We keep getting asked by machine builders for a small screw-driven linear stage they can drop into their own equipment: inspection heads, dispensers, small assembly cells. We supply the bare axis. They add their own motor, coupling and controls. I'd plan on 400 a year, and I want parts and labour under about €750 each.

It needs 50 mm of travel at up to 140 mm/s with their motors turning 4,200 rpm, and 124 N of thrust. It has to carry 711 N pressing down on the middle of the carriage, or 178 N hanging when the stage is mounted upside down. Accuracy: repeat within 5 µm either way, position error under 25 µm over the stroke, and run straight and flat within 10 µm. Keep it under 280 mm long without the motor, 70 mm wide and 1 kg, with the load face no more than 40 mm above the mounting face. The motor end can hang over the edge of their plate.

Interfaces are fixed. The motor is a NEMA 23 with a 38.1 mm boss and four M5 on a 47.14 mm square. Couplings are up to 25 mm across, bored 4.76 mm on our side, and the customer has to get at their screws. The stage is held by eight M5 from below on a 50 x 40 mm grid. The load goes on eight M5 in two rows 40 mm apart, at 20 and 35 mm each side of the middle. It lives indoors, but dust and small chips fall on it. People will also run it into the ends during setup, with the full load at full speed or with the motor stalled at 1 N m, and I don't want that to ruin it.

---

**What the numbers ask for**

140 mm/s at 4,200 rpm, or 70 rev/s, is 2 mm per turn. A 1 mm lead would give only half the speed. A 5 mm lead would make each full step of a 200-step motor 25 µm, the whole position allowance, where 2 mm makes it 10 µm. So the lead is 2 mm.

Thrust is easy: 124 N x 0.002 m / (2π x 0.9) = 0.044 N m. With about 0.09 N m of breakaway drag, an estimate still to be tested, the motor needs some 0.13 N m. The hard case is the stalled motor. 1 N m x 2π x 0.9 / 0.002 m is 2.8 kN, more than twenty times the working thrust. That force sizes the frame.

A plain sliding screw would be cheaper, but at 70 rev/s an 8 mm thread rubs at 1.8 m/s, and a nut tight enough to repeat within 5 µm would heat and wear. I choose a ground 8 x 2 ball screw, grade C3, with a preloaded nut. It is a costly bought part, so the money has to be saved elsewhere.

**A large motor on a low table**

The motor flange is 57.7 mm square. If it stayed above the mounting face, the screw would lie 28.85 mm up. Nut, bracket and carriage need 19.7 mm above the screw, so the load face would be at 48.6 mm, over the limit. The motor may overhang the plate, so I put the screw at 13.7 mm and let the flange hang 15.15 mm below the mounting face. The load face comes to 33.4 mm.

For guides I consider round shafts first. Even 16 mm shafts, if there were room for them, would sag 0.04 mm at mid-span with 355 N each over 150 mm. Straightness is 10 µm, so the guide must be supported along its length. Two size 7 profile rails, 37 mm apart, carry four blocks. Each block sees 711 / 4 = 178 N against a rating near 1 kN. I buy them as a matched pair in accuracy class P, which should run within about 3 µm over this stroke; the normal class may be out by 13 µm.

The base needs ribs under the rails and a channel between them for the nut. Milled from bar, about half the metal would become chips. At 400 a year the bases use some 73 m of section, so I have it extruded and mill only the faces that matter. The two rail shoulders are cut in one pass, which makes them parallel. A steel base would add about 0.4 kg and break the mass limit, so the frame is aluminium. The side covers are extruded too. The motor mount and carriage are milled from bar, since their bores, threads and seats would need machining even on a casting.

**Holding the screw, and freeing the nut**

A matched pair of 6 x 15 x 5 angular-contact bearings in the mount fixes the screw endwise. A turned retainer clamps the outer rings; a locknut clamps the inner rings through a spacer. The idle end runs in a 4 x 8 x 3 bearing that floats in its support, so the screw can grow with heat. That support stands in the channel, under the carriage's path, so it adds nothing to the length.

The nut must not fight the rails. Bolting its bracket hard to the carriage would need shims for every table. Instead one M4 pulls the bracket up against three M3 jack screws, which set height and tilt from above. Their tips press on a hard stainless plate. At 3 N m the M4 pulls about 3 / (0.2 x 0.004) = 3.75 kN, so friction at 0.15 holds about 560 N, well over the 124 N. Behind that stands a key, 5.95 mm wide in a 6 mm keyway.

The mount is 86 mm long. The screw's 4.76 mm end stops 32 mm short of the motor face. A 30 mm bore clears a 25 mm coupling by 2.5 mm all round, and a 38 x 26 mm window gives access to its screws.

**Running into the ends**

711 N is 72.5 kg; at 0.14 m/s it carries 0.71 J. A polyurethane ring at each end stands 1.5 mm proud of a metal neck. At an estimated 630 N/mm it absorbs 0.5 x 630 x 1.5² = 709 mJ and peaks near 940 N. Then the neck lands. Its end face is 10.0 mm outside and 8.6 inside, 20.5 mm², so 2.8 kN gives 137 MPa.

At the motor end this force stays within nut, screw, locknut, spacer, thrust bearings, sleeve and mount. At the idle end it returns through the thin tongue of the base, whose centre lies 11.3 mm below the screw. The moment is 31.6 N m; with a second moment of area of 548 mm⁴ and 2.9 mm to the upper face that is 167 MPa, plus 10 MPa of pull. At the first screw counterbores I estimate up to 230 MPa. 6063-T6, the usual extrusion alloy, yields near 170 MPa and would stay bent. The base is therefore 6061-T6, at 240 MPa.

**Keeping chips out, and putting it together**

Two pleated bellows cover the rails, their edges 2.2 mm under the lips of the side covers. At the metal stops they still have 5.0 and 5.5 mm of length, against 4.4 mm when closed, so they take no load. Hook-and-loop tape lets them peel off for greasing. There are no cables; a wire notch, an M2.5 clamp hole and an M2 hole for a magnet are left for limit sensors.

Rails and blocks go on first, each rail pressed against its shoulder. The drive is built on the bench: bracket and nut on the screw, then mount, greased bearings, retainer, spacer, locknut and tail support. It drops on to the base on four dowels. Jack plate and carriage follow, the jack screws are set for even drag, and plugs, end plate, bellows and covers close it. The locknut can be reached with a 12 mm socket through the motor bore.

**Against the brief**

- Travel: met, 50 mm, with 0.5 mm more before each ring.
- Speed: met, 140 mm/s at 4,200 rpm. Thrust: met by calculation, given a motor with 0.13 N m at that speed; the drag in that figure is still to be tested.
- 711 N down: the blocks carry it, 178 N each, but the carriage isn't shown to. It is only 2 mm thick over its middle pocket, so stress and sag there must be worked out before release. 178 N hanging: met, 45 N per block. Full thrust at the load face adds 124 x 19.7 / 38 / 2 = 32 N to the worst block, so it sees 210 N of its 1 kN.
- Repeatability, position error, straightness and flatness: to be tested. The base follows the plate it is bolted to, so that plate must be flat. Its drawing also lets the rail seats and far shoulder stray by 0.02 mm, twice the 10 µm, and gives the near shoulder only the general tolerance; all need a tighter limit on their straightness.
- Length 254 mm of 280, width 60 mm of 70, load face 33.4 mm of 40: met.
- Mass: met as drawn. I specify 0.91 kg, the sum of the pieces; the first table must be weighed. The larger rings, and the coupling if we supply it, must share the 0.09 kg left.
- Interfaces: met. Motor, a 38.15 mm recess and four M5 on 47.14 mm; coupling, a 4.76 mm shaft in the 30 mm bore, with a window to its screws; base, eight M5 on 50 x 40 mm; load, eight M5 at 20 and 35 mm in rows 40 mm apart.
- Dust and chips: to be tested. The outer load holes open above the rails, so set screws plug them, and the M2 magnet hole too. Customers take out only those whose holes they use.
- Full-speed crash: missed with a motor fitted. The rings at best absorb the load's 0.7 J, and not the roughly 3 J in a spinning NEMA 23 rotor. A torque-limiting coupling must let the rotor slip. Longer rings must take its push as well as the load, and be stiffer too, since the present ones average only 940 / 2 = 470 N, the push of 470 N x 0.002 m / (2π x 0.9) = 0.17 N m; 26 mm of length is in hand.
- Stall at 1 N m: the frame isn't shown to stay straight. The 230 MPa estimated at the counterbores is within 5% of yield, so the tongue must be thickened there, or cleared by a finer stress calculation and a test. The balls of the nut and thrust bearings are overloaded, so this is missed too. Our instructions tell customers to set software limits and a torque limit. During setup neither may be set yet, so that coupling must slip before the balls suffer, at a torque to be worked out from their static ratings and kept above the 0.13 N m that work takes.
- €750: not costed; parts must be priced and labour estimated before release. The extruded sections, bought guides and absence of casting tools serve it.

Three trade-offs remain. The ball screw can be driven backwards, so an upright axis needs holding torque from the motor. That torque goes with the power and the load drops, so our instructions allow upright use only with a motor that has a spring-applied brake of at least 0.08 N m, twice 124 N x 0.002 m / 2π. The torque-limiting coupling sits between brake and screw, so it must hold as much even after a slip. The motor flange stands 9.15 mm above the load face, so a long load must clear it. A hard crash may shift the carriage on the nut bracket by the key's 0.05 mm play, so the axis should be referenced again afterwards.

Still open, and not yet in the model that follows:

- Base and carriage: before release the tongue and the carriage's thin middle must be proven or thickened, and the rail seats and shoulders given their tighter limit.
- Coupling and longer, stiffer rings: they hold up release. It must still be checked that such a coupling fits 25 mm across and the 42 mm between locknut and motor face. Customers bring their own couplings, so may we supply this one, within the €750?

design.py (build123d, millimetres) builds the pieces and their assembly, and ends with product, the parts list, where each made piece names the folder of its shop programs. Its other words: bodies: what moves as one, the first standing still; joins: how the copies of a body hold; joints: a tree, each at 0 in the pose drawn; stops: copies that meet at the end of a range; couples: gears, screws, belts and cables; order: each copy with the way it comes from, and how far; show: about six seconds of the product at work; stands: false if it is held, hung or bolted down; mounted: what a wall, door or bench holds; slings: cloth or cord fast to two bodies; carries: the load of its use; yearly: how many are made in a year; spec: the ratings, loads, sizes and flows of such a product; tools: tool points with their payload; unit: two parts of one bought reducer or screw; tolerances: datums, sizes and fits that matter, by piece. Part 1 of 2:

FILE: design.py
"""Miniature ball screw table: 50 mm travel, 2 mm lead, NEMA 23 motor mount, sold without motor and coupling."""
import math

from build123d import *


# The table: x runs from the outside of the end plate to the motor face, heights count from the underside of the base.
BODY_L, BODY_W, TABLE_H = 167, 60, 33.4
AXIS_Z = 13.7
TRAVEL, LEAD = 50, 2
OVERTRAVEL = 0.5  # at each end, up to the bumper
MID_X = 84.5  # middle of the stroke
POSE = 19
CARRIAGE_X = MID_X + POSE
STROKE = (-TRAVEL / 2 - OVERTRAVEL - POSE, TRAVEL / 2 + OVERTRAVEL - POSE)

# Threads and holes
PITCH = {2: 0.4, 2.5: 0.45, 3: 0.5, 4: 0.7, 5: 0.8}
CLEAR = {2: 2.4, 2.5: 3.1, 3: 3.4, 4: 4.5}
THREAD_LEAD_IN = 0.2
LEAD_IN, EDGE_BREAK = 0.4, 0.3
DRILL_POINT = 140
SCREW_M2_L, SCREW_M3_L = 6, 10

# End plate and side covers
PLATE_T, PLATE_H, PLATE_R = 1.5, 31.9, 2
PLATE_SCREW_Y = 25.5
COVER_L, COVER_Z0, COVER_TOP = 2 * (BODY_L - MID_X), 0.3, 31.7
COVER_R, COVER_LIP = 1.8, 4.7
COVER_WALL, COVER_FOOT_T, COVER_FOOT_H = 1.2, 1.7, 6
COVER_LINES, LINE_W, LINE_DEPTH = (16.4, 26.3), 0.5, 0.15
COVER_SCREW_PITCH, SKIN_SCREW_Z = 66.5, 3.4
SKIN_SCREW_D, SKIN_HEAD_D, SKIN_HEAD_H, SKIN_SINK_D = 2.5, 4.7, 1.5, 5.5  # ISO 7046 M2.5, flush in an ISO 15065 countersink
SKIN_HEAD_RIM = SKIN_HEAD_H - (SKIN_HEAD_D - SKIN_SCREW_D) / 2
SKIN_SCREW_L, SKIN_TAP = 6, 5.5

# Miniature profile rail, size 7, and its blocks
RAIL_Y, RAIL_TOP = 18.5, 20
RAIL_L, RAIL_W, RAIL_H = 140, 7, 4.8
RAIL_HOLES, RAIL_PITCH, RAIL_CBORE_D, RAIL_CBORE_H = 9, 15, 4.2, 2.3
RAIL_GROOVE_R, RAIL_GROOVE_Z = 0.6, 3.3
BLOCK_X, BLOCK_HOLES = 19, (8, 12)
BLOCK_L, BLOCK_STEEL_L, BLOCK_W, BLOCK_TOP, BLOCK_UNDER = 22.5, 13.5, 17, 8, 1.5
BLOCK_WIPER, BLOCK_TAP, BLOCK_PLAY = 0.8, 2.5, 0.03

# Base: an extruded plate with two ribs under the rails, and a tongue for the motor mount
BASE_X, BASE_L, BASE_T = PLATE_T, 183.5, 5.3
BASE_W = BODY_W - 2 * COVER_FOOT_T
CHANNEL_W, FLOOR_T, RIB_Y, RIB_L = 28, 4.2, 24, 165
RIB_H = RAIL_TOP - RAIL_H
LEDGE_H = 6  # as extruded; the tongue is milled down from it
TROUGH_W, TROUGH_DEPTH, TROUGH_R, TROUGH_XS = 24, 1.5, 8.5, ((4, 42), (62, 152))  # in the channel floor, on each side of the tail support
SHOULDER_H = 1  # each rail lies against a shoulder; both are cut in one pass, which sets the rails parallel
FOOT_GRID, FOOT_TAP = (50, 40), 10  # eight M5 holes from below
RAIL_TAP = 4.5
DOWEL_D, DOWEL_L, DOWEL_IN, DOWEL_CORE, DOWEL_REAM, DOWEL_DRILL = 3, 10, 6, 2.8, 7, 8
DOWEL_PRESS_D, DOWEL_SLIP_D = 2.98, 3.03  # the dowels are pressed into mount and tail support, and slip into the base
DOWEL_SLOT_W, DOWEL_SLOT_L = 3.05, 4  # the far dowel of each pair lies in a slot, which takes up the error of their pitch
TONGUE_CBORE_D, TONGUE_CBORE_H = 6, 3.2

# Motor mount: its origin lies on the screw's axis in the nose face
NOSE_X, MOUNT_L = 168, 86
FLANGE, FLANGE_T, MOTOR_HOLES = 57.7, 9.5, 47.14  # NEMA 23, four M5
PILOT_D, PILOT_DEPTH, MOTOR_TAP = 38.15, 4, FLANGE_T + 1.7  # takes the 38.1 boss of a NEMA 23 motor
MOUNT_TOP, MOUNT_BOTTOM, MOUNT_SEAT = 30.2 - AXIS_Z, -7.8 - AXIS_Z, BASE_T - AXIS_Z
STEP_X, MOUNT_R = 19.3, 1
WINDOW_X, WINDOW_L, WINDOW_H, WINDOW_R, WINDOW_Z = 38, 38, 26, 6, 11.4 - AXIS_Z
THROAT_D = 30  # runs from the motor face through the window, and on to the retainer
NOTCH_L, NOTCH_H, NOTCH_DEPTH, NOTCH_R = 12.3, 5.5, 2.5, 2.2  # wire notch; this version has no wires
REBATE_L = 2.3
REBATE_DEPTH = 16
CLAMP_HOLE, CLAMP_SINK_D = (20.4, 9.2 - AXIS_Z), 3.4  # M2.5 for a cable clamp
JOINT_X, JOINT_PITCH, JOINT_Y, DOWEL_Y, JOINT_TAP = 9.5, 7, 22.5, 17.2, 9  # four M3 and two dowels in the tongue
LIFT = FLANGE / 2 - AXIS_Z
LABEL_X, LABEL_W, LABEL_L, LABEL_T = 8.5, 8.3, 40, 0.1

# Fixed bearing of the screw, from the nose face
THRUST_X, THRUST_BORE, THRUST_D, THRUST_W = 20, 6, 15, 5  # 719/6 angular contact pair
THRUST_RING, RING_GAP = 8.6, 0.1
PASSAGE_D = 11
RETAINER_X = THRUST_X + 2 * THRUST_W
RETAINER_D, RETAINER_T, RETAINER_BORE, RETAINER_PCD, RETAINER_TAP = 29, 3, 10, 22, 8
RETAINER_NOSE_D, RETAINER_NOSE_L, RETAINER_CHAMFER = 14.9, 2.5, 0.3
RETAINER_GAP = 1  # under its flange, so that its screws clamp even a pair that is 0.5 under width, in the deepest seat
THROAT_X = RETAINER_X + RETAINER_NOSE_L - RETAINER_GAP
SPACER_D, SPACER_L, SPACER_BORE, SPACER_LEAD_IN = 8.4, 8, 6.05, 0.3
LOCKNUT_X = RETAINER_X + SPACER_L
LOCKNUT_L, LOCKNUT_FACE_D, LOCKNUT_CHAMFER = 6, 11.8, 1.5
LOCKNUT_FLATS, LOCKNUT_PITCH, LOCK_SCREW_L = 12, 0.75, 3  # a 12 mm socket reaches the hexagon through the motor bore
LOCK_TIP_D, LOCK_TIP_L = 2.2, 0.8  # the brass tip of the set screw spares the thread
SHAFT_D, SHAFT_L = 4.76, 10  # 3/16 inch, for the user's coupling

# Carriage: its origin lies in the middle of the plane that rests on the blocks
CARRIAGE_Z = RIB_H + BLOCK_TOP
CARRIAGE_L, CARRIAGE_W, CARRIAGE_T, CARRIAGE_CHAMFER = 90, 49, TABLE_H - CARRIAGE_Z, 0.8
LOAD_X, LOAD_Y, LOAD_SINK_D = (-35, -20, 20, 35), 20, 5.8  # eight M5
LOAD_PLUG_L, LOAD_PLUG_IN, MAGNET_PLUG_L = 6, 0.5, 3  # set screws keep chips out of the outer load holes and the magnet's hole
BLOCK_CBORE_D = 4.3
BLOCK_SEAT = 4  # under the heads of the block screws
WING_Y, WING_TOP, WING_GAP, SKIRT_H = 28.3, 6.8, 56, 13.2  # wings under the lips of the covers, with skirts
SKIRT_GAP, DATUM_H = 0.3, 2.2  # the skirts clear the blocks; the near blocks lie against a low shoulder at the root of theirs
WING_R = 3.2
CLAMP_X, CLAMP_CBORE_D, CLAMP_CBORE_H, JACK_R = 21, 8, 4.9, 8.7  # one M4 draws nut bracket and jack plate against three M3 jack screws, which align the nut
CLAMP_SCREW_L, JACK_L, JACK_GAP = 10, 6, 0.3
POCKET_R, POCKET_H, BRACKET_POCKET_H = 4.2, CARRIAGE_T - 2, 2.3
POCKETS = (  # in the underside: from x, to x, half width, depth
    (-50, -26.5, 26.5, BRACKET_POCKET_H), (26.5, 50, 26.5, BRACKET_POCKET_H), (4, 34, 10, BRACKET_POCKET_H),
    (-11.5, 8.8, 21, POCKET_H), (-35, -5, 9, POCKET_H), (-43, -26.5, 16, POCKET_H))
KEYWAY_W, KEYWAY_L, KEYWAY_R, KEYWAY_H = 6, 28, 2.7, 6.2  # across the underside, for the key of the nut bracket

# Ball screw 8 x 2 with a flanged nut
SCREW_D, BALL_D, GROOVE_DEPTH, THREAD_TURNS = 8, 1.2, 0.55, 49
SPANNER_FLATS, SPANNER_L = 6, 5  # at the idle end, beyond the run of the nut: they hold the screw while the locknut is turned
NUT_D, NUT_L, NUT_FLANGE_D, NUT_FLANGE_T, NUT_FLATS = 14, 14, 27, 4, 18
NUT_PCD, NUT_HOLE_ANGLE, NUT_PLAY = 21, 30, 0.02

# Nut bracket: its origin lies on the screw's axis in the face that takes the nut flange
BRACKET_X, BRACKET_L, BRACKET_W = 39.5, 31, 19  # from the middle of the carriage
HEAD_L, HEAD_W, BRACKET_UNDER, BRACKET_R = 8.8, 27, 8.9, 2
JACK_PLATE_L, JACK_PLATE_T, JACK_PLATE_R, JACK_SLOT_L, JACK_SLOT_H = 22, 1, 1, 22.4, 0.6
JACK_SEAT = CARRIAGE_Z + BRACKET_POCKET_H - JACK_GAP - JACK_PLATE_T - AXIS_Z
BRACKET_TOP = JACK_SEAT + JACK_SLOT_H
NUT_SEAT_L, NUT_TAP = 14.5, 6.8
KEY_W, KEY_TOP = KEYWAY_W - 0.05, 15  # the key passes the thrust to the carriage, and leaves the nut free to be set sideways and in height
KEY_X = CLAMP_X + (JACK_SLOT_L + KEY_W) / 2  # from the middle of the carriage

# End stops: at each end a polyurethane ring stands proud of a metal neck. The ring takes the 0.7 J of the rated load at full speed,
# with 940 N; then the neck lands and bears the 2.8 kN of a motor stalled at 1 N m. Both act on the nut or its bracket, and spare carriage and bellows.
BUMPER_D, BUMPER_WALL, BUMPER_L, BUMPER_PROUD = 14, 2, 6, 1.5  # 95 Shore A, stretched over the neck
NECK_D, NECK_BORE, NECK_L = 10.6, 8.6, BUMPER_L - BUMPER_PROUD  # one on the nut bracket, one on the stop sleeve
SLEEVE_SEAT_D, SLEEVE_D, SLEEVE_IN = 14, 13.95, 4  # the sleeve stands on the floor of a seat in the nose, in retaining compound
SLEEVE_X = CARRIAGE_X + STROKE[1] + BRACKET_X + NUT_FLANGE_T + BUMPER_L  # its shoulder
SLEEVE_L = NOSE_X + SLEEVE_IN - SLEEVE_X

# Tail support, with the floating bearing: its origin lies on the screw's axis in the face that the idle end stop meets
TAIL_X = CARRIAGE_X + STROKE[0] + BRACKET_X - BRACKET_L - BUMPER_L
TAIL_L, TAIL_W, TAIL_FOOT_W, TAIL_FOOT_H = 16, 14.4, 27, 6.4  # the foot is clear of the channel's walls
TAIL_SCREW_X, TAIL_SCREW_Y, TAIL_DOWEL_X, TAIL_DOWEL_Y = -3.5, 10.5, -12, 9.5  # two dowels place it and take the thrust
TAIL_BORE, TAIL_D, TAIL_BEARING_W, TAIL_RING = 4, 8, 3, 5.2  # MR84 bearing
TAIL_BEARING_X = TAIL_X - 4  # its middle
SHIELD_D, SHIELD_DEPTH = 7.4, 0.2  # its shields lie below the faces of the rings
TAIL_COLLAR_D, TAIL_COLLAR_L, TAIL_STUB = 5, 3.5, 2
CLIP_GROOVE, CLIP_D, CLIP_T = 3.2, 7, 0.6  # DIN 6799

# Bellows and their hook-and-loop tapes
FOLDS, FOLD_R = 8, 0.2
BELLOWS_W, FABRIC_T = 55, 0.15  # their edges stay under the lips of the covers
BELLOWS_Z, FOLD_LEG = RAIL_TOP + 1, 8.5  # the folds ride just above the rails and the end stops
TAPE_T, TAPE_W = 3, 50
TAPE_H, TAPE_Z = 8, 22
IDLE_BELLOWS_X, DRIVE_BELLOWS_X = PLATE_T + TAPE_T, CARRIAGE_X + CARRIAGE_L / 2 + TAPE_T
IDLE_BELLOWS_L = CARRIAGE_X - CARRIAGE_L / 2 - TAPE_T - IDLE_BELLOWS_X
DRIVE_BELLOWS_L = NOSE_X - TAPE_T - DRIVE_BELLOWS_X

# Hole patterns, each about the middle of its own group or from the origin of its piece
SIDES = (-1, 1)
RAIL_XS = [(k - (RAIL_HOLES - 1) / 2) * RAIL_PITCH for k in range(RAIL_HOLES)]
COVER_XS = [k * COVER_SCREW_PITCH for k in (-1, 0, 1)]
FOOT_POINTS = [((k - 1.5) * FOOT_GRID[0], s * FOOT_GRID[1] / 2) for s in SIDES for k in range(4)]
JOINT_POINTS = [(JOINT_X + k * JOINT_PITCH / 2, s * JOINT_Y) for s in SIDES for k in SIDES]
DOWEL_POINTS = [(JOINT_X, s * DOWEL_Y) for s in SIDES]
TAIL_SCREW_POINTS = [(TAIL_SCREW_X, s * TAIL_SCREW_Y) for s in SIDES]
TAIL_DOWEL_POINTS = [(TAIL_DOWEL_X, s * TAIL_DOWEL_Y) for s in SIDES]
BASE_DOWELS = [(NOSE_X - BASE_X + JOINT_X, DOWEL_Y, BASE_T), (TAIL_X - BASE_X + TAIL_DOWEL_X, TAIL_DOWEL_Y, FLOOR_T)]  # each pair: x, half pitch, level
MOTOR_POINTS = [(s * MOTOR_HOLES / 2, k * MOTOR_HOLES / 2) for s in SIDES for k in SIDES]
RETAINER_POINTS = [(RETAINER_PCD / 2 * math.cos(math.radians(a)), RETAINER_PCD / 2 * math.sin(math.radians(a))) for a in range(45, 360, 90)]
BLOCK_CENTRES = [(k * BLOCK_X, s * RAIL_Y) for s in SIDES for k in SIDES]
BLOCK_TAPS = [(k * BLOCK_HOLES[0] / 2, s * BLOCK_HOLES[1] / 2) for s in SIDES for k in SIDES]
BLOCK_POINTS = [(x + u, y + v) for x, y in BLOCK_CENTRES for u, v in BLOCK_TAPS]
FLAG_POINT = (0, RAIL_Y + BLOCK_HOLES[1] / 2)  # M2 for the magnet of the Hall option, whose sensors go outside the far cover, on its screws
LOAD_POINTS = [(x, s * LOAD_Y) for s in SIDES for x in LOAD_X]
PLUG_POINTS = [(x, s * LOAD_Y) for s in SIDES for x in (LOAD_X[0], LOAD_X[-1])]
JACK_POINTS = [(CLAMP_X + JACK_R * math.cos(math.radians(a)), JACK_R * math.sin(math.radians(a))) for a in (60, 180, 300)]
NUT_POINTS = [(s * NUT_PCD / 2 * math.cos(math.radians(NUT_HOLE_ANGLE)), k * NUT_PCD / 2 * math.sin(math.radians(NUT_HOLE_ANGLE))) for s in SIDES for k in SIDES]

DOWN = (Align.CENTER, Align.CENTER, Align.MAX)
UP = (Align.CENTER, Align.CENTER, Align.MIN)


def on(point, normal):
    """A place on a face, its z pointing out of the metal."""
    return Plane(origin=point, z_dir=normal).location


def core_depth(d, depth):
    """How deep the tap drill runs at full diameter under a blind thread."""
    return depth + 2 * PITCH[d]


def sink(d):
    """A 90 degree countersink of diameter d at the current locations."""
    Cone(0, d / 2, d / 2, align=DOWN, mode=Mode.SUBTRACT)


def hole(d, depth, lead_in=0.0):
    """A flat-bottomed or through hole at the current locations."""
    Cylinder(d / 2, depth, align=DOWN, mode=Mode.SUBTRACT)
    if lead_in:
        Cone(d / 2 - lead_in, d / 2 + lead_in, 2 * lead_in, align=DOWN, mode=Mode.SUBTRACT)


def drilled(d, depth):
    """A blind hole that ends in the drill's point."""
    hole(d, depth)
    with Locations((0, 0, -depth)):
        Cone(0, d / 2, d / 2 / math.tan(math.radians(DRILL_POINT / 2)), align=DOWN, mode=Mode.SUBTRACT)


def tapped(d, depth):
    """A blind thread with its lead-in and the tap drill's run-out."""
    hole(d, depth, THREAD_LEAD_IN)
    drilled(d - PITCH[d], core_depth(d, depth))


def neck():
    """The metal stop that carries a bumper, at the current locations."""
    Cylinder(NECK_D / 2, NECK_L - EDGE_BREAK, align=UP)
    with Locations((0, 0, NECK_L - EDGE_BREAK)):
        Cone(NECK_D / 2, NECK_D / 2 - EDGE_BREAK, EDGE_BREAK, align=UP)


def base_outline(stock=0.0):
    """Corners (y, z, radius) of the base's section; with stock, the extrusion before its underside, sides and channel are milled."""
    side, wall, top = BASE_W / 2 + stock, CHANNEL_W / 2 - stock, RIB_H + SHOULDER_H
    half = [(side, -stock, 0), (side, LEDGE_H, 0), (RIB_Y, LEDGE_H, 1), (RIB_Y, top, 0.5), (wall, top, 0), (wall, FLOOR_T + stock, 0)]
    return half + [(-y, z, r) for y, z, r in reversed(half)]


def cover_outline():
    """Corners (y, z, radius) of the near cover's section: its outside lies at y = 0 and its lip points to +y."""
    under, step = COVER_TOP - COVER_WALL, COVER_FOOT_T - COVER_WALL
    lines = [(y, z + dz, 0) for z in reversed(COVER_LINES) for y, dz in ((0, LINE_W / 2), (LINE_DEPTH, 0), (0, -LINE_W / 2))]
    return [(0, COVER_Z0, 0), (COVER_FOOT_T, COVER_Z0, 0), (COVER_FOOT_T, COVER_FOOT_H, 0), (COVER_WALL, COVER_FOOT_H + step, 0),
            (COVER_WALL, under, COVER_R - COVER_WALL), (COVER_LIP, under, 0.4), (COVER_LIP, COVER_TOP, 0.4), (0, COVER_TOP, COVER_R), *lines]


def mount_outline():
    """Corners (x, z, radius) of the motor mount, seen from the side."""
    back, half, r = MOUNT_L - FLANGE_T, FLANGE / 2, MOUNT_R
    return [(0, MOUNT_SEAT, 0), (STEP_X, MOUNT_SEAT, 0), (STEP_X, MOUNT_BOTTOM, r), (back, MOUNT_BOTTOM, r), (back, -half, r), (MOUNT_L, -half, r),
            (MOUNT_L, half, r), (back, half, r), (back, MOUNT_TOP, r), (0, MOUNT_TOP, r)]


def bracket_outline(top):
    """Corners (y, z, radius) of the nut bracket's head."""
    half = HEAD_W / 2
    return [(-half, -BRACKET_UNDER, BRACKET_R), (half, -BRACKET_UNDER, BRACKET_R), (half, top, 0), (-half, top, 0)]


def profile(plane, corners):
    """A sketch on that plane through corners (u, v, radius)."""
    with BuildSketch(plane) as sketch:
        with BuildLine():
            Polyline([corner[:2] for corner in corners], close=True)
        make_face()
        for u, v, radius in corners:
            if radius:
                fillet(sketch.vertices().sort_by_distance((u, v, 0))[0], radius)
    return sketch.sketch


def make_base():
    mid, nose = MID_X - BASE_X, NOSE_X - BASE_X
    with BuildPart() as base:
        extrude(profile(Plane.YZ, base_outline()), BASE_L, dir=(1, 0, 0))
        chamfer(base.edges().group_by(Axis.Z)[0], EDGE_BREAK)
        with BuildSketch(Plane.XY.offset(BASE_T)):  # tongue
            with Locations((RIB_L, 0)):
                Rectangle(BASE_L - RIB_L, BASE_W, align=(Align.MIN, Align.CENTER))
        extrude(amount=RIB_H, mode=Mode.SUBTRACT)
        with BuildSketch(Plane.XY.offset(RIB_H)):  # rail seats
            Rectangle(RIB_L, 2 * RAIL_Y + RAIL_W, align=(Align.MIN, Align.CENTER))
        extrude(amount=SHOULDER_H, mode=Mode.SUBTRACT)
        with BuildSketch(Plane.XY.offset(FLOOR_T)):  # troughs that save weight and catch grease
            for x0, x1 in TROUGH_XS:
                with Locations(((x0 + x1) / 2, 0)):
                    RectangleRounded(x1 - x0, TROUGH_W, TROUGH_R)
        extrude(amount=-TROUGH_DEPTH, mode=Mode.SUBTRACT)
        with Locations([(mid + x, s * RAIL_Y, RIB_H) for s in SIDES for x in RAIL_XS]):
            tapped(2, RAIL_TAP)
        with Locations([on((mid + x, y, 0), (0, 0, -1)) for x, y in FOOT_POINTS]):
            tapped(5, FOOT_TAP)
        with Locations([on((nose + x, y, 0), (0, 0, -1)) for x, y in JOINT_POINTS]):
            hole(CLEAR[3], BASE_T)
            hole(TONGUE_CBORE_D, TONGUE_CBORE_H)
        for x, y, z in BASE_DOWELS:
            with Locations((x, -y, z)):
                hole(DOWEL_SLIP_D, z, LEAD_IN)
            for rim, depth, taper in ((0, z, 0), (2 * LEAD_IN, LEAD_IN, 45)):  # the slot and its lead-in
                with BuildSketch(Plane((x, y, z), (0, 1, 0), (0, 0, -1))):
                    SlotOverall(DOWEL_SLOT_L + rim, DOWEL_SLOT_W + rim)
                extrude(amount=depth, taper=taper, mode=Mode.SUBTRACT)
        with Locations([(TAIL_X - BASE_X + x, y, FLOOR_T) for x, y in TAIL_SCREW_POINTS]):
            hole(3, FLOOR_T, THREAD_LEAD_IN)
        with Locations([on((mid + x, s * BASE_W / 2, SKIN_SCREW_Z), (0, s, 0)) for s in SIDES for x in COVER_XS]):
            tapped(SKIN_SCREW_D, SKIN_TAP)
        with Locations([on((0, s * PLATE_SCREW_Y, SKIN_SCREW_Z), (-1, 0, 0)) for s in SIDES]):
            tapped(SKIN_SCREW_D, SKIN_TAP)
    return base.part


def make_motor_mount():
    near = -FLANGE / 2
    with BuildPart() as mount:
        extrude(profile(Plane.XZ, mount_outline()), FLANGE / 2, both=True)
        with BuildSketch(Plane.XZ):  # coupling window
            with Locations((WINDOW_X + WINDOW_L / 2, WINDOW_Z)):
                RectangleRounded(WINDOW_L, WINDOW_H, WINDOW_R)
        extrude(amount=FLANGE / 2, both=True, mode=Mode.SUBTRACT)
        chamfer([edge for side in mount.faces().filter_by(Axis.Y) for edge in side.edges()], EDGE_BREAK)
        with BuildSketch(Plane.XY.offset(MOUNT_SEAT)):  # wire notch, and the rebate that leads to it
            with Locations((0, near)):
                RectangleRounded(2 * NOTCH_L, 2 * NOTCH_DEPTH, NOTCH_R)
                RectangleRounded(2 * REBATE_L, 2 * REBATE_DEPTH, NOTCH_R)
        extrude(amount=NOTCH_H, mode=Mode.SUBTRACT)
        with Locations(on((MOUNT_L, 0, 0), (1, 0, 0))):
            hole(PILOT_D, PILOT_DEPTH, LEAD_IN)
            hole(THROAT_D, MOUNT_L - THROAT_X)
        with Locations([on((MOUNT_L, y, z), (1, 0, 0)) for y, z in MOTOR_POINTS]):
            hole(5, MOTOR_TAP, THREAD_LEAD_IN)
        with Locations(on((THROAT_X, 0, 0), (1, 0, 0))):  # bearing seat and the screw's passage
            hole(THRUST_D, THROAT_X - THRUST_X, LEAD_IN)
            hole(PASSAGE_D, THROAT_X)
        with Locations([on((THROAT_X, y, z), (1, 0, 0)) for y, z in RETAINER_POINTS]):
            tapped(3, RETAINER_TAP)
        with Locations(on((0, 0, 0), (-1, 0, 0))):
            hole(SLEEVE_SEAT_D, SLEEVE_IN, LEAD_IN)
        with Locations([on((x, y, MOUNT_SEAT), (0, 0, -1)) for x, y in JOINT_POINTS]):
            tapped(3, JOINT_TAP)
        with Locations([on((x, y, MOUNT_SEAT), (0, 0, -1)) for x, y in DOWEL_POINTS]):
            hole(DOWEL_PRESS_D, DOWEL_REAM, LEAD_IN)
            drilled(DOWEL_CORE, DOWEL_DRILL)
        with Locations(on((CLAMP_HOLE[0], near, CLAMP_HOLE[1]), (0, -1, 0))):
            tapped(SKIN_SCREW_D, SKIN_TAP)
            sink(CLAMP_SINK_D)
    return mount.part


def make_carriage():
    edge, datum, c = CARRIAGE_W / 2, RAIL_Y + BLOCK_W / 2, CARRIAGE_CHAMFER
    inner = datum + SKIRT_GAP
    half = [(edge - c, CARRIAGE_T), (edge, CARRIAGE_T - c), (edge, WING_TOP), (WING_Y, WING_TOP), (WING_Y, -SKIRT_H),
            (inner + LEAD_IN, -SKIRT_H), (inner, LEAD_IN - SKIRT_H)]
    underside = [(inner, 0), (-datum, 0), (-datum, -DATUM_H), (-inner, -DATUM_H - SKIRT_GAP)]
    section = half + underside + [(-y, z) for y, z in reversed(half)]
    with BuildPart() as carriage:
        with BuildSketch(Plane.YZ):
            Polygon(*reversed(section), align=None)
        extrude(amount=CARRIAGE_L / 2, both=True)
        chamfer(carriage.edges().filter_by(Axis.Y).group_by(Axis.Z)[-1], EDGE_BREAK)
        with BuildSketch(Plane.XY.offset(BLOCK_SEAT)):  # the wings are relieved down to the screw seats
            with Locations([(0, s * (edge + WING_R * 2)) for s in SIDES]):
                RectangleRounded(WING_GAP, WING_R * 4, WING_R)
        extrude(amount=CARRIAGE_T, mode=Mode.SUBTRACT)
        for x0, x1, half_width, depth in POCKETS:  # they save weight, make room for the nut bracket and leave four pads for the blocks
            with BuildSketch():
                with Locations(((x0 + x1) / 2, 0)):
                    RectangleRounded(x1 - x0, 2 * half_width, POCKET_R)
            extrude(amount=depth, mode=Mode.SUBTRACT)
        for rim, depth, taper in ((0, KEYWAY_H - BRACKET_POCKET_H, 0), (2 * LEAD_IN, LEAD_IN, 45)):  # the keyway and its lead-in
            with BuildSketch(Plane.XY.offset(BRACKET_POCKET_H)):
                with Locations((KEY_X, 0)):
                    RectangleRounded(KEYWAY_W + rim, KEYWAY_L + rim, KEYWAY_R + rim / 2)
            extrude(amount=depth, taper=taper, mode=Mode.SUBTRACT)
        with Locations((0, 0, CARRIAGE_T)):
            with Locations(LOAD_POINTS):
                hole(5, CARRIAGE_T)
                sink(LOAD_SINK_D)
            with Locations(*BLOCK_POINTS, FLAG_POINT):
                hole(BLOCK_CBORE_D, CARRIAGE_T - BLOCK_SEAT, THREAD_LEAD_IN)
            with Locations(BLOCK_POINTS):
                hole(CLEAR[2], CARRIAGE_T)
            with Locations(FLAG_POINT):
                hole(2, CARRIAGE_T)
            with Locations((CLAMP_X, 0)):
                hole(CLAMP_CBORE_D, CLAMP_CBORE_H, THREAD_LEAD_IN)
                hole(CLEAR[4], CARRIAGE_T)
            with Locations(JACK_POINTS):
                hole(3, CARRIAGE_T)
    return carriage.part


def make_nut_bracket():
    with BuildPart() as bracket:
        extrude(profile(Plane.YZ, bracket_outline(BRACKET_TOP)), BRACKET_L, dir=(-1, 0, 0))
        with BuildSketch(Plane.YZ.offset(-HEAD_L)):  # the shank passes between the guide blocks
            with Locations([(s * (BRACKET_W + HEAD_W) / 2, 0) for s in SIDES]):
                Rectangle(HEAD_W, HEAD_W)
        extrude(amount=-BRACKET_L, mode=Mode.SUBTRACT)
        with Locations((KEY_X - BRACKET_X, 0, BRACKET_TOP)):
            Box(KEY_W, BRACKET_W, KEY_TOP - BRACKET_TOP, align=UP)
        chamfer(bracket.edges().group_by(Axis.Z)[-1], LEAD_IN)
        with Locations(on((-BRACKET_L, 0, 0), (-1, 0, 0))):
            neck()
        with Locations(on((0, 0, 0), (1, 0, 0))):
            hole(NUT_D, NUT_SEAT_L, LEAD_IN)
            hole(NECK_BORE, BRACKET_L + NECK_L)
        with Locations([on((0, y, z), (1, 0, 0)) for y, z in NUT_POINTS]):
            tapped(3, NUT_TAP)
        with Locations((CLAMP_X - BRACKET_X, 0, JACK_SEAT)):
            Box(JACK_SLOT_L, HEAD_W, JACK_SLOT_H, align=UP, mode=Mode.SUBTRACT)
            hole(4, JACK_SEAT, THREAD_LEAD_IN)
    return bracket.part


def make_jack_plate():
    """Hard strip that keeps the tips of the jack screws from sinking into the bracket."""
    with BuildPart() as plate:
        with BuildSketch():
            RectangleRounded(JACK_PLATE_L, BRACKET_W, JACK_PLATE_R)
            Circle(CLEAR[4] / 2, mode=Mode.SUBTRACT)
        extrude(amount=JACK_PLATE_T)
    return plate.part


def make_tail_support():
    """The outer ring of the tail bearing floats in its bore; its long heel keeps the idle end stop from tipping it."""
    foot = FLOOR_T - AXIS_Z
    with BuildPart() as support:
        with BuildSketch(Plane.YZ):
            with Locations((0, foot)):
                Rectangle(TAIL_FOOT_W, TAIL_FOOT_H, align=(Align.CENTER, Align.MIN))
                Rectangle(TAIL_W, RAIL_TOP - FLOOR_T, align=(Align.CENTER, Align.MIN))
        extrude(amount=-TAIL_L)
        chamfer(support.edges().filter_by(Axis.X).group_by(Axis.Z)[0], LEAD_IN)
        with Locations(on((0, 0, 0), (1, 0, 0)), on((-TAIL_L, 0, 0), (-1, 0, 0))):
            hole(TAIL_D, TAIL_L, EDGE_BREAK)
        with Locations([on((x, y, foot), (0, 0, -1)) for x, y in TAIL_SCREW_POINTS]):
            hole(CLEAR[3], TAIL_FOOT_H)
        with Locations([on((x, y, foot), (0, 0, -1)) for x, y in TAIL_DOWEL_POINTS]):
            hole(DOWEL_PRESS_D, TAIL_FOOT_H, LEAD_IN)
    return support.part


def make_stop_sleeve():
    """Carries the stop of the motor end out under the bellows, to the flange of the nut. Along z, with its shoulder at z = 0."""
    with BuildPart() as sleeve:
        Cylinder(SLEEVE_D / 2, SLEEVE_L, align=DOWN)
        chamfer(sleeve.edges().sort_by(Axis.Z)[0], EDGE_BREAK)
        neck()
        with Locations((0, 0, NECK_L)):
            hole(NECK_BORE, NECK_L + SLEEVE_L)
    return sleeve.part


def make_side_cover():
    with BuildPart() as cover:
        extrude(profile(Plane.YZ, cover_outline()), COVER_L / 2, both=True)
        with Locations([on((x, 0, SKIN_SCREW_Z), (0, -1, 0)) for x in COVER_XS]):
            hole(CLEAR[SKIN_SCREW_D], COVER_FOOT_T)
            sink(SKIN_SINK_D)
    return cover.part


def plate_outline():
    """Corners (x, y, radius) of the end plate, lying flat."""
    half = BODY_W / 2
    return [(-half, COVER_Z0, 0.5), (half, COVER_Z0, 0.5), (half, PLATE_H, PLATE_R), (-half, PLATE_H, PLATE_R)]


def make_end_plate():
    with BuildPart() as plate:
        extrude(profile(Plane.XY, plate_outline()), PLATE_T, dir=(0, 0, 1))
        with Locations([(s * PLATE_SCREW_Y, SKIN_SCREW_Z, PLATE_T) for s in SIDES]):
            hole(CLEAR[SKIN_SCREW_D], PLATE_T)
            sink(SKIN_SINK_D)
    return plate.part


def make_bearing_retainer():
    """Clamps the outer rings of the bearing pair against the shoulder in the mount."""
    with BuildPart() as retainer:
        with Locations((0, 0, RETAINER_NOSE_L)):
            Cylinder(RETAINER_D / 2, RETAINER_T, align=UP)
        chamfer(retainer.edges().filter_by(GeomType.CIRCLE), RETAINER_CHAMFER)
        Cylinder(RETAINER_NOSE_D / 2, RETAINER_NOSE_L, align=UP)
        chamfer(retainer.edges().sort_by(Axis.Z)[0], RETAINER_CHAMFER)
        with BuildSketch():
            Circle(RETAINER_BORE / 2)
            with Locations(RETAINER_POINTS):
                Circle(CLEAR[3] / 2)
        extrude(amount=RETAINER_NOSE_L + RETAINER_T, mode=Mode.SUBTRACT)
    return retainer.part


def make_bearing_spacer():
    with BuildPart() as spacer:
        Cylinder(SPACER_D / 2, SPACER_L, align=UP)
        with Locations(on((0, 0, SPACER_L), (0, 0, 1)), on((0, 0, 0), (0, 0, -1))):
            hole(SPACER_BORE, SPACER_L, SPACER_LEAD_IN)
    return spacer.part


def make_locknut():
    """Clamps the inner rings, through the spacer, against the shoulder of the screw; a set screw locks it."""
    with BuildPart() as nut:
        Cylinder(LOCKNUT_FACE_D / 2 + LOCKNUT_CHAMFER, LOCKNUT_L, align=UP)
        chamfer(nut.edges().filter_by(GeomType.CIRCLE), LOCKNUT_CHAMFER)
        with BuildSketch():
            RegularPolygon(LOCKNUT_FLATS / 2, 6, major_radius=False)
        extrude(amount=LOCKNUT_L, mode=Mode.INTERSECT)
        with Locations(on((0, 0, LOCKNUT_L), (0, 0, 1)), on((0, 0, 0), (0, 0, -1))):
            hole(THRUST_BORE, LOCKNUT_L, THREAD_LEAD_IN)
        with Locations(on((0, LOCKNUT_FLATS / 2, LOCKNUT_L / 2), (0, 1, 0))):
            hole(3, LOCKNUT_FLATS / 2, THREAD_LEAD_IN)
    return nut.part


def make_bumper():
    with BuildPart() as bumper:
        with BuildSketch():
            Circle(BUMPER_D / 2)
            Circle(BUMPER_D / 2 - BUMPER_WALL, mode=Mode.SUBTRACT)
        extrude(amount=BUMPER_L)
    return bumper.part


# Bought parts: nut, blocks and bearings run on balls, which are left undrawn with their cages and returns

def make_ball_screw():
    """Along z, with the shoulder for the fixed bearings at z = 0."""
    tail = TAIL_BEARING_X - NOSE_X - THRUST_X
    clip, collar = tail - TAIL_BEARING_W / 2, tail + TAIL_BEARING_W / 2
    start, end = collar + TAIL_COLLAR_L, LOCKNUT_X + LOCKNUT_L - THRUST_X
    steps = [(TAIL_BORE, clip - TAIL_STUB), (CLIP_GROOVE, clip - CLIP_T - 0.05), (TAIL_BORE, clip), (TAIL_COLLAR_D, collar),
             (SCREW_D, start), (THRUST_BORE, 0), (SHAFT_D, end), (0, end + SHAFT_L)]
    with BuildSketch(Plane.XZ) as ball:
        with Locations((SCREW_D / 2 - GROOVE_DEPTH + BALL_D / 2, 0)):
            Circle(BALL_D / 2)
    turn = sweep(ball.sketch, Helix(LEAD, LEAD, SCREW_D / 2), is_frenet=True)
    with BuildPart() as screw:
        with BuildSketch(Plane.XZ):
            Polygon((0, steps[0][1]), *[(d / 2, z) for (d, z0), (_, z1) in zip(steps, steps[1:]) for z in (z0, z1)], (0, steps[-1][1]), align=None)
        revolve(axis=Axis.Z)
        circles = screw.edges().filter_by(GeomType.CIRCLE).sort_by(Axis.Z)
        chamfer([circles[0], circles[-1]], LEAD_IN)
        with Locations([Pos(0, 0, start + (k - 0.5) * LEAD) * Rot(0, 0, 90) for k in range(THREAD_TURNS)]):
            add(turn, mode=Mode.SUBTRACT)
        with Locations([(s * (SPANNER_FLATS + SCREW_D) / 2, 0, start) for s in SIDES]):
            Box(SCREW_D, SCREW_D, SPANNER_L, align=UP, mode=Mode.SUBTRACT)
    return screw.part


def make_ball_nut():
    """Along z, with the seat of its flange at z = 0."""
    with BuildPart() as nut:
        with BuildSketch():
            Circle(NUT_FLANGE_D / 2)
            Rectangle(NUT_FLANGE_D, NUT_FLATS, mode=Mode.INTERSECT)
            with Locations(NUT_POINTS):
                Circle(CLEAR[3] / 2, mode=Mode.SUBTRACT)
        extrude(amount=NUT_FLANGE_T)
        Cylinder((NUT_D - NUT_PLAY) / 2, NUT_L, align=DOWN)
        chamfer(nut.edges().sort_by(Axis.Z)[0], LEAD_IN)
        with Locations((0, 0, NUT_FLANGE_T)):
            hole(SCREW_D + 0.1, NUT_L + NUT_FLANGE_T)
    return nut.part


def rail_section(play=0.0):
    """The rail with a ball groove in each flank; with play, the way through a block."""
    with BuildSketch(Plane.YZ) as section:
        Rectangle(RAIL_W + 2 * play, RAIL_H + play, align=(Align.CENTER, Align.MIN))
        with Locations([(s * RAIL_W / 2, RAIL_GROOVE_Z) for s in SIDES]):
            Circle(RAIL_GROOVE_R - play, mode=Mode.SUBTRACT)
    return section.sketch


def make_rail():
    with BuildPart() as rail:
        extrude(rail_section(), RAIL_L / 2, both=True)
        with Locations([(x, 0, RAIL_H) for x in RAIL_XS]):
            hole(CLEAR[2], RAIL_H)
            hole(RAIL_CBORE_D, RAIL_CBORE_H)
    return rail.part


def make_guide_block():
    """A steel body between two ball return caps and two wipers."""
    with BuildPart() as block:
        for length, inset in ((BLOCK_STEEL_L, 0), (BLOCK_L - 2 * BLOCK_WIPER, 0.2), (BLOCK_L, 0.6)):
            with Locations((0, 0, BLOCK_UNDER)):
                Box(length, BLOCK_W - 2 * inset, BLOCK_TOP - BLOCK_UNDER - inset, align=UP)
        extrude(rail_section(BLOCK_PLAY), BLOCK_L, both=True, mode=Mode.SUBTRACT)
        with Locations([(x, y, BLOCK_TOP) for x, y in BLOCK_TAPS]):
            hole(2, BLOCK_TAP)
    return block.part


def make_ring(bore, outside, width, shields=False):
    """One ring of a ball bearing, standing on z = 0."""
    with BuildPart() as ring:
        with BuildSketch():
            Circle(outside / 2)
            Circle(bore / 2, mode=Mode.SUBTRACT)
        extrude(amount=width)
        chamfer(ring.edges().filter_by(GeomType.CIRCLE), 0.15)
        if shields:
            with Locations(on((0, 0, width), (0, 0, 1)), on((0, 0, 0), (0, 0, -1))):
                hole(SHIELD_D, SHIELD_DEPTH)
    return ring.part


def make_bellows(length):
    """One strip of coated fabric, pleated between two upright end flaps; its legs keep their length as it stretches."""
    step = (length - 2 * FOLD_R) / (2 * FOLDS)
    rise, inside = math.sqrt(FOLD_LEG ** 2 - step ** 2), FOLD_R - FABRIC_T
    lean = math.atan2(rise, step) + math.asin((FOLD_R + inside) / FOLD_LEG)
    nx, nz = math.sin(lean), math.cos(lean)
    with BuildPart() as bellows:
        with BuildSketch(Plane.XZ):
            with BuildLine():
                feet = []
                for crest_r, valley_r in ((FOLD_R, inside), (inside, FOLD_R)):  # upper face, lower face
                    last = (FOLD_R - crest_r, 0)
                    feet.append(last)
                    for k in range(2 * FOLDS + 1):
                        x, z, r, way = (FOLD_R + k * step, FOLD_R, valley_r, -1) if k % 2 else (FOLD_R + k * step, FOLD_R + rise, crest_r, 1)
                        enter = (x - r, z) if k == 0 else (x - r * nx, z + way * r * nz)
                        leave = (x + r, z) if k == 2 * FOLDS else (x + r * nx, z + way * r * nz)
                        Line(last, enter)
                        ThreePointArc(enter, (x, z + way * r), leave)
                        last = leave
                    feet.append((last[0], 0))
                    Line(last, feet[-1])
                Line(feet[0], feet[2])
                Line(feet[1], feet[3])
            make_face()
        extrude(amount=BELLOWS_W / 2, both=True)
    return bellows.part


def make_bellows_tape():
    with BuildPart() as tape:
        Box(TAPE_T, TAPE_W, TAPE_H, align=(Align.MIN, Align.CENTER, Align.MIN))
    return tape.part


def make_label():
    with BuildPart() as label:
        with BuildSketch():
            SlotOverall(LABEL_L, LABEL_W, rotation=90)
        extrude(amount=LABEL_T)
    return label.part


def make_cap_screw(d, length):
    """ISO 4762."""
    head, key = {2: (3.8, 1.5), 3: (5.5, 2.5), 4: (7, 3)}[d]
    with BuildPart() as screw:
        Cylinder(head / 2, d, align=UP)
        Cylinder(d / 2, length, align=DOWN)
        circles = screw.edges().filter_by(GeomType.CIRCLE).sort_by(Axis.Z)
        chamfer([circles[0], circles[-1]], d / 10)
        with BuildSketch(Plane.XY.offset(d)):
            RegularPolygon(key / 2, 6, major_radius=False)
        extrude(amount=-0.55 * d, mode=Mode.SUBTRACT)
    return screw.part


def make_set_screw(length, d=3):
    """ISO 4026."""
    key = {2: 0.9, 3: 1.5, 5: 2.5}[d]
    with BuildPart() as screw:
        Cylinder(d / 2, length, align=DOWN)
        chamfer(screw.edges().sort_by(Axis.Z)[0], 0.12 * d)
        with BuildSketch():
            RegularPolygon(key / 2, 6, major_radius=False)
        extrude(amount=-d / 2, mode=Mode.SUBTRACT)
    return screw.part


def make_lock_screw_tip():
    with BuildPart() as tip:
        Cylinder(LOCK_TIP_D / 2, LOCK_TIP_L, align=UP)
    return tip.part


def make_skin_screw():
    """ISO 7046 M2.5, countersunk with a cross recess."""
    with BuildPart() as screw:
        Cylinder(SKIN_SCREW_D / 2, SKIN_SCREW_L, align=DOWN)
        chamfer(screw.edges().sort_by(Axis.Z)[0], 0.3)
        Cylinder(SKIN_HEAD_D / 2, SKIN_HEAD_RIM, align=DOWN)
        with Locations((0, 0, -SKIN_HEAD_RIM)):
            Cone(SKIN_SCREW_D / 2, SKIN_HEAD_D / 2, SKIN_HEAD_H - SKIN_HEAD_RIM, align=DOWN)
        for plane in (Plane.XZ, Plane.YZ):
            with BuildSketch(plane):
                Polygon((-1.45, 0), (-0.4, -1.5), (0.4, -1.5), (1.45, 0), align=None)
            extrude(amount=0.3, both=True, mode=Mode.SUBTRACT)
    return screw.part


def make_dowel():
    """ISO 2338."""
    with BuildPart() as dowel:
        Cylinder(DOWEL_D / 2, DOWEL_L, align=UP)
        chamfer(dowel.edges().filter_by(GeomType.CIRCLE), 0.3)
    return dowel.part


def make_clip():
    """DIN 6799."""
    with BuildPart() as clip:
        with BuildSketch():
            Circle(CLIP_D / 2)
            Circle(CLIP_GROOVE / 2, mode=Mode.SUBTRACT)
            Rectangle(CLIP_D, 2.7, align=(Align.MIN, Align.CENTER), mode=Mode.SUBTRACT)
        extrude(amount=CLIP_T)
    return clip.part


def at(x, y, z):
    """A place on the table, which stands with the lower edge of its motor flange at z = 0."""
    return Pos(x, y, z + LIFT)


def along(x, y=0.0, z=0.0):
    """A place beside the screw's axis, with z toward the motor and y up."""
    return at(x, y, AXIS_Z + z) * Plane.YZ.location

if __name__ == "__main__":
    rail, block, cover, bumper, tape, dowel = make_rail(), make_guide_block(), make_side_cover(), make_bumper(), make_bellows_tape(), make_dowel()
    m2, m3, skin_screw, jack = make_cap_screw(2, SCREW_M2_L), make_cap_screw(3, SCREW_M3_L), make_skin_screw(), make_set_screw(JACK_L)
    load_plug = make_set_screw(LOAD_PLUG_L, 5)
    thrust_inner, thrust_outer = make_ring(THRUST_BORE, THRUST_RING, THRUST_W), make_ring(THRUST_RING + RING_GAP, THRUST_D, THRUST_W)
    nut_x, lock = CARRIAGE_X + BRACKET_X, at(NOSE_X + LOCKNUT_X + LOCKNUT_L / 2, -THRUST_BORE / 2, AXIS_Z) * Rot(90, 0, 0)
    assembly = Compound(children=[
        at(BASE_X, 0, 0) * make_base(),  # Base-1
        *[at(MID_X, s * RAIL_Y, RIB_H) * rail for s in SIDES],  # Rail
        *[at(MID_X + x, s * RAIL_Y, RAIL_TOP - RAIL_CBORE_H) * m2 for s in SIDES for x in RAIL_XS],  # Rail screw
        *[at(CARRIAGE_X + x, y, RIB_H) * block for x, y in BLOCK_CENTRES],  # Guide block
        at(NOSE_X, 0, AXIS_Z) * make_motor_mount(),  # Motor mount-1
        *[at(NOSE_X + x, y, BASE_T + DOWEL_IN - DOWEL_L) * dowel for x, y in DOWEL_POINTS],  # Dowel
        *[at(NOSE_X + x, y, TONGUE_CBORE_H) * Rot(180, 0, 0) * m3 for x, y in JOINT_POINTS],  # Mount screw
        *[along(NOSE_X + THRUST_X + k * THRUST_W) * thrust_outer for k in range(2)],  # Thrust bearing outer ring
        *[along(NOSE_X + THRUST_X + k * THRUST_W) * thrust_inner for k in range(2)],  # Thrust bearing inner ring
        along(NOSE_X + RETAINER_X) * make_bearing_retainer(),  # Bearing retainer-1
        *[along(NOSE_X + RETAINER_X + RETAINER_NOSE_L + RETAINER_T, y, z) * m3 for y, z in RETAINER_POINTS],  # Retainer screw
        along(NOSE_X + THRUST_X) * make_ball_screw(),  # Ball screw-1
        along(NOSE_X + RETAINER_X) * make_bearing_spacer(),  # Bearing spacer-1
        along(NOSE_X + LOCKNUT_X) * Rot(0, 0, 90) * make_locknut(),  # Locknut-1
        lock * Pos(0, 0, LOCK_TIP_L + LOCK_SCREW_L) * make_set_screw(LOCK_SCREW_L),  # Lock screw-1
        lock * make_lock_screw_tip(),  # Lock screw tip-1
        at(TAIL_X, 0, AXIS_Z) * make_tail_support(),  # Tail support-1
        *[at(TAIL_X + x, y, FLOOR_T + TAIL_FOOT_H - DOWEL_L) * dowel for x, y in TAIL_DOWEL_POINTS],  # Tail dowel
        *[at(TAIL_X + x, y, FLOOR_T + TAIL_FOOT_H) * m3 for x, y in TAIL_SCREW_POINTS],  # Tail screw
        along(TAIL_BEARING_X - TAIL_BEARING_W / 2) * make_ring(TAIL_RING + RING_GAP, TAIL_D, TAIL_BEARING_W, shields=True),  # Tail bearing outer ring-1
        along(TAIL_BEARING_X - TAIL_BEARING_W / 2) * make_ring(TAIL_BORE, TAIL_RING, TAIL_BEARING_W),  # Tail bearing inner ring-1
        along(TAIL_BEARING_X - TAIL_BEARING_W / 2 - CLIP_T) * make_clip(),  # Tail clip-1
        along(nut_x) * make_ball_nut(),  # Ball nut-1
        at(nut_x, 0, AXIS_Z) * make_nut_bracket(),  # Nut bracket-1
        *[along(nut_x + NUT_FLANGE_T, y, z) * m3 for y, z in NUT_POINTS],  # Nut screw
        along(SLEEVE_X) * Rot(180, 0, 0) * make_stop_sleeve(),  # Stop sleeve-1
        along(SLEEVE_X - BUMPER_L) * bumper,  # Bumper-1
        along(nut_x - BRACKET_L - BUMPER_L) * bumper,  # Bumper-2
        at(CARRIAGE_X + CLAMP_X, 0, AXIS_Z + JACK_SEAT) * make_jack_plate(),  # Jack plate-1
        at(CARRIAGE_X, 0, CARRIAGE_Z) * make_carriage(),  # Carriage-1
        *[at(CARRIAGE_X + x, y, CARRIAGE_Z + BLOCK_SEAT) * m2 for x, y in BLOCK_POINTS],  # Block screw
        *[at(CARRIAGE_X + x, y, AXIS_Z + JACK_SEAT + JACK_PLATE_T + JACK_L) * jack for x, y in JACK_POINTS],  # Jack screw
        at(CARRIAGE_X + CLAMP_X, 0, TABLE_H - CLAMP_CBORE_H) * make_cap_screw(4, CLAMP_SCREW_L),  # Bracket screw-1
        *[at(CARRIAGE_X + x, y, TABLE_H - LOAD_PLUG_IN) * load_plug for x, y in PLUG_POINTS],  # Load plug
        at(CARRIAGE_X + FLAG_POINT[0], FLAG_POINT[1], CARRIAGE_Z + BLOCK_SEAT) * make_set_screw(MAGNET_PLUG_L, 2),  # Magnet plug-1
        at(PLATE_T, 0, 0) * Rot(90, -90, 0) * make_end_plate(),  # End plate-1
        *[at(0, s * PLATE_SCREW_Y, SKIN_SCREW_Z) * Rot(0, -90, 0) * skin_screw for s in SIDES],  # End plate screw
        *[at(x, 0, TAPE_Z) * tape for x in (PLATE_T, IDLE_BELLOWS_X + IDLE_BELLOWS_L, DRIVE_BELLOWS_X - TAPE_T, NOSE_X - TAPE_T)],  # Bellows tape
        at(IDLE_BELLOWS_X, 0, BELLOWS_Z) * make_bellows(IDLE_BELLOWS_L),  # Idle end bellows-1
        at(DRIVE_BELLOWS_X, 0, BELLOWS_Z) * make_bellows(DRIVE_BELLOWS_L),  # Motor end bellows-1
        *[at(MID_X, s * BODY_W / 2, 0) * Rot(0, 0, 90 + 90 * s) * cover for s in SIDES],  # Side cover
        *[at(MID_X + x, s * BODY_W / 2, SKIN_SCREW_Z) * Rot(-90 * s, 0, 0) * skin_screw for s in SIDES for x in COVER_XS],  # Cover screw
        at(NOSE_X + LABEL_X, 0, AXIS_Z + MOUNT_TOP) * make_label(),  # Label-1
    ])


def copies(name, count):
    return [f"{name}-{k + 1}" for k in range(count)]


def thread(male, d, pitch, start, end):
    return {"male": male, "d": d, "pitch": pitch, "from": list(start), "to": list(end)}


def put(names, way, travel):
    return {"put": names, "from": way, "travel": travel}


ABOVE, BELOW, MOTOR_END, IDLE_END, NEAR, FAR = [0, 0, 1], [0, 0, -1], [1, 0, 0], [-1, 0, 0], [0, -1, 0], [0, 1, 0]
ANODISED = "#c9c6c6 anodised aluminium"
GUIDE = "miniature profile rail guide MGN7C, size 7, accuracy class P, preload Z0, matched pair, each a 140 mm rail with two blocks"
BALL_SCREW = "ground ball screw 8 x 2, C3, preloaded flanged nut, ends machined"
THRUST_BEARING = "angular contact ball bearing 719/6 AC, 6 x 15 x 5, matched DF pair"
TAIL_BEARING = "deep groove ball bearing MR84ZZ, 4 x 8 x 3"
LOCK_SCREW = f"brass-tipped socket set screw M3x{LOCK_SCREW_L}"
BELLOWS = {"bought": f"flat pleated bellows, PU coated polyester {FABRIC_T} thick, {BELLOWS_W} wide, {FOLDS} folds of {FOLD_LEG}", "material": "fabric", "finish": "black fabric", "grams": 1.6}
SKIN_SCREW = {"bought": "countersunk cross-head screw ISO 7046 M2.5x6", "material": "steel", "grams": 0.3,
              "threads": [thread(True, SKIN_SCREW_D, PITCH[SKIN_SCREW_D], (0, 0, -SKIN_HEAD_H), (0, 0, -SKIN_SCREW_L))]}
M2_SCREW, M3_SCREW = {"bought": f"ISO4762 M2x{SCREW_M2_L}"}, {"bought": f"ISO4762 M3x{SCREW_M3_L}"}
DOWEL = {"bought": f"ISO2338 {DOWEL_D}x{DOWEL_L}"}
AXIS_POINT = [NOSE_X + THRUST_X, 0, AXIS_Z + LIFT]
LOAD_POINT = [CARRIAGE_X, 0, TABLE_H + LIFT]
TURN = 360 / LEAD  # degrees of the screw for a millimetre
PAYLOAD_N, HANGING_N, THRUST_N = 711, 178, 124
STALL_N = 2800  # a NEMA 23 motor that stalls against an end stop at 1 N m

# The table is a bare axis: motor, coupling, limit sensors, supply and stop circuit are the user's, so it has no drives and no cables.
product = {
    "name": "Miniature ball screw linear positioner stage, 50 mm travel",
    "yearly": 400,
    "pieces": {
        "Base": {"folder": "base", "material": "aluminium 6061-T6", "finish": ANODISED},
        "Motor mount": {"folder": "motor_mount", "material": "aluminium 6061-T6", "finish": ANODISED},
        "Carriage": {"folder": "carriage", "material": "aluminium 6061-T6", "finish": ANODISED},
        "Nut bracket": {"folder": "nut_bracket", "material": "aluminium 6061-T6", "finish": "aluminium"},
        "Jack plate": {"folder": "jack_plate", "material": "stainless spring steel 301", "finish": "stainless steel"},
        "Tail support": {"folder": "tail_support", "material": "aluminium 6061-T6", "finish": "aluminium"},
        "Side cover": {"folder": "side_cover", "material": "aluminium 6063-T6", "finish": ANODISED},
        "End plate": {"folder": "end_plate", "material": "aluminium 5052-H32", "finish": ANODISED},
        "Bearing retainer": {"folder": "bearing_retainer", "material": "steel C45", "finish": "blackened steel"},
        "Bearing spacer": {"folder": "bearing_spacer", "material": "stainless steel 303", "finish": "stainless steel"},
        "Locknut": {"folder": "locknut", "material": "steel C45", "finish": "blackened steel",
                    "threads": [thread(False, THRUST_BORE, LOCKNUT_PITCH, (0, 0, 0), (0, 0, LOCKNUT_L))]},
        "Stop sleeve": {"folder": "stop_sleeve", "material": "aluminium 6061-T6", "finish": "aluminium"},
        "Bumper": {"folder": "bumper", "material": "TPU", "finish": "black rubber"},
        "Rail": {"bought": GUIDE, "material": "stainless steel", "finish": "stainless steel", "grams": 31},
        "Guide block": {"bought": GUIDE, "material": "stainless steel", "finish": "stainless steel", "grams": 10,
                        "threads": [thread(False, 2, PITCH[2], (x, y, BLOCK_TOP), (x, y, BLOCK_TOP - BLOCK_TAP)) for x, y in BLOCK_TAPS]},
        "Ball screw": {"bought": BALL_SCREW, "material": "steel", "finish": "steel", "grams": 53,
                       "threads": [thread(True, THRUST_BORE, LOCKNUT_PITCH, (0, 0, LOCKNUT_X - THRUST_X - 2), (0, 0, LOCKNUT_X - THRUST_X + LOCKNUT_L))]},
        "Ball nut": {"bought": BALL_SCREW, "material": "steel", "finish": "steel", "grams": 22},
        "Thrust bearing outer ring": {"bought": THRUST_BEARING, "material": "steel", "finish": "steel", "grams": 2.7},
        "Thrust bearing inner ring": {"bought": THRUST_BEARING, "material": "steel", "finish": "steel", "grams": 1.1},
        "Tail bearing outer ring": {"bought": TAIL_BEARING, "material": "steel", "finish": "steel", "grams": 0.4},
        "Tail bearing inner ring": {"bought": TAIL_BEARING, "material": "steel", "finish": "steel", "grams": 0.2},
        "Tail clip": {"bought": f"DIN6799 {CLIP_GROOVE}"},
        "Idle end bellows": BELLOWS,
        "Motor end bellows": BELLOWS,
        "Bellows tape": {"bought": f"self-adhesive hook-and-loop tape, mated pair, {TAPE_W} x {TAPE_H}", "material": "fabric", "finish": "black felt", "grams": 0.3},
        "Label": {"bought": f"self-adhesive polyester label {LABEL_L} x {LABEL_W}", "material": "PET", "finish": "#f2ee4a plastic", "grams": 0.05},
        "Dowel": DOWEL,
        "Tail dowel": DOWEL,
        "Rail screw": M2_SCREW,
        "Block screw": M2_SCREW,
        "Mount screw": M3_SCREW,
        "Retainer screw": M3_SCREW,
        "Tail screw": M3_SCREW,
        "Nut screw": M3_SCREW,
        "Bracket screw": {"bought": f"ISO4762 M4x{CLAMP_SCREW_L}", "finish": "blackened steel"},
        "Jack screw": {"bought": f"ISO4026 M3x{JACK_L}"},
        "Load plug": {"bought": f"flat-point socket set screw M5x{LOAD_PLUG_L}", "material": "steel", "finish": "blackened steel", "grams": 0.8,
                      "threads": [thread(True, 5, PITCH[5], (0, 0, 0), (0, 0, -LOAD_PLUG_L))]},
        "Magnet plug": {"bought": f"flat-point socket set screw M2x{MAGNET_PLUG_L}", "material": "steel", "finish": "blackened steel", "grams": 0.07,
                        "threads": [thread(True, 2, PITCH[2], (0, 0, 0), (0, 0, -MAGNET_PLUG_L))]},
        "Lock screw": {"bought": LOCK_SCREW, "material": "steel", "finish": "blackened steel", "grams": 0.12,
                       "threads": [thread(True, 3, PITCH[3], (0, 0, 0), (0, 0, -LOCK_SCREW_L))]},
        "Lock screw tip": {"bought": LOCK_SCREW, "material": "brass", "finish": "brass", "grams": 0.03},
        "Cover screw": {**SKIN_SCREW, "finish": "zinc steel"},
        "End plate screw": {**SKIN_SCREW, "finish": "blackened steel"},
    },
    "bodies": {
        "frame": ["Base-1"],
        "screw": ["Ball screw-1", *copies("Thrust bearing inner ring", 2), "Bearing spacer-1", "Locknut-1", "Lock screw-1", "Lock screw tip-1",
                  "Tail bearing inner ring-1", "Tail clip-1"],
        "carriage": ["Carriage-1", *copies("Guide block", 4), *copies("Block screw", 16), "Nut bracket-1", "Ball nut-1", *copies("Nut screw", 4),
                     "Jack plate-1", *copies("Jack screw", 3), "Bracket screw-1", *copies("Load plug", 4), "Magnet plug-1", "Bumper-2", "Bellows tape-2", "Bellows tape-3"],
    },
    "joins": [
        *[[dowel, "Motor mount-1", "press"] for dowel in copies("Dowel", 2)],
        *[[dowel, "Tail support-1", "press"] for dowel in copies("Tail dowel", 2)],
        ["Stop sleeve-1", "Motor mount-1", "glue"],
        ["Bumper-1", "Stop sleeve-1", "press"],
        ["Bumper-2", "Nut bracket-1", "press"],
        # Each half of a tape is glued to its own side; the halves hook together, and peel apart for greasing
        ["Bellows tape-1", "End plate-1", "glue"],
        ["Bellows tape-2", "Carriage-1", "glue"],
        ["Bellows tape-3", "Carriage-1", "glue"],
        ["Bellows tape-4", "Motor mount-1", "glue"],
        ["Idle end bellows-1", "Bellows tape-1", "glue"],
        ["Idle end bellows-1", "Bellows tape-2", "glue"],
        ["Motor end bellows-1", "Bellows tape-3", "glue"],
        ["Motor end bellows-1", "Bellows tape-4", "glue"],
        ["Label-1", "Motor mount-1", "glue"],
    ],
    "joints": [
        {"name": "screw", "type": "hinge", "on": "frame", "moves": "screw", "at": AXIS_POINT, "axis": IDLE_END, "range": [s * TURN for s in STROKE]},
        {"name": "travel", "type": "slide", "on": "frame", "moves": "carriage", "at": LOAD_POINT, "axis": MOTOR_END, "range": list(STROKE)},
    ],
    "couples": [{"follows": "travel", "drive": "screw", "ratio": 1 / TURN, "between": ["Ball nut-1", "Ball screw-1"], "unit": True}],
    "stops": [
        {"joint": "travel", "at": STROKE[0], "between": ["Bumper-2", "Tail support-1"]},
        {"joint": "travel", "at": STROKE[1], "between": ["Ball nut-1", "Bumper-1"]},
    ],
    # The bellows only follow the carriage: at the metal stops they are still 5 and 5.5 long, and their folds meet at 4.4
    "slings": [["Idle end bellows-1", "frame", "carriage"], ["Motor end bellows-1", "frame", "carriage"]],
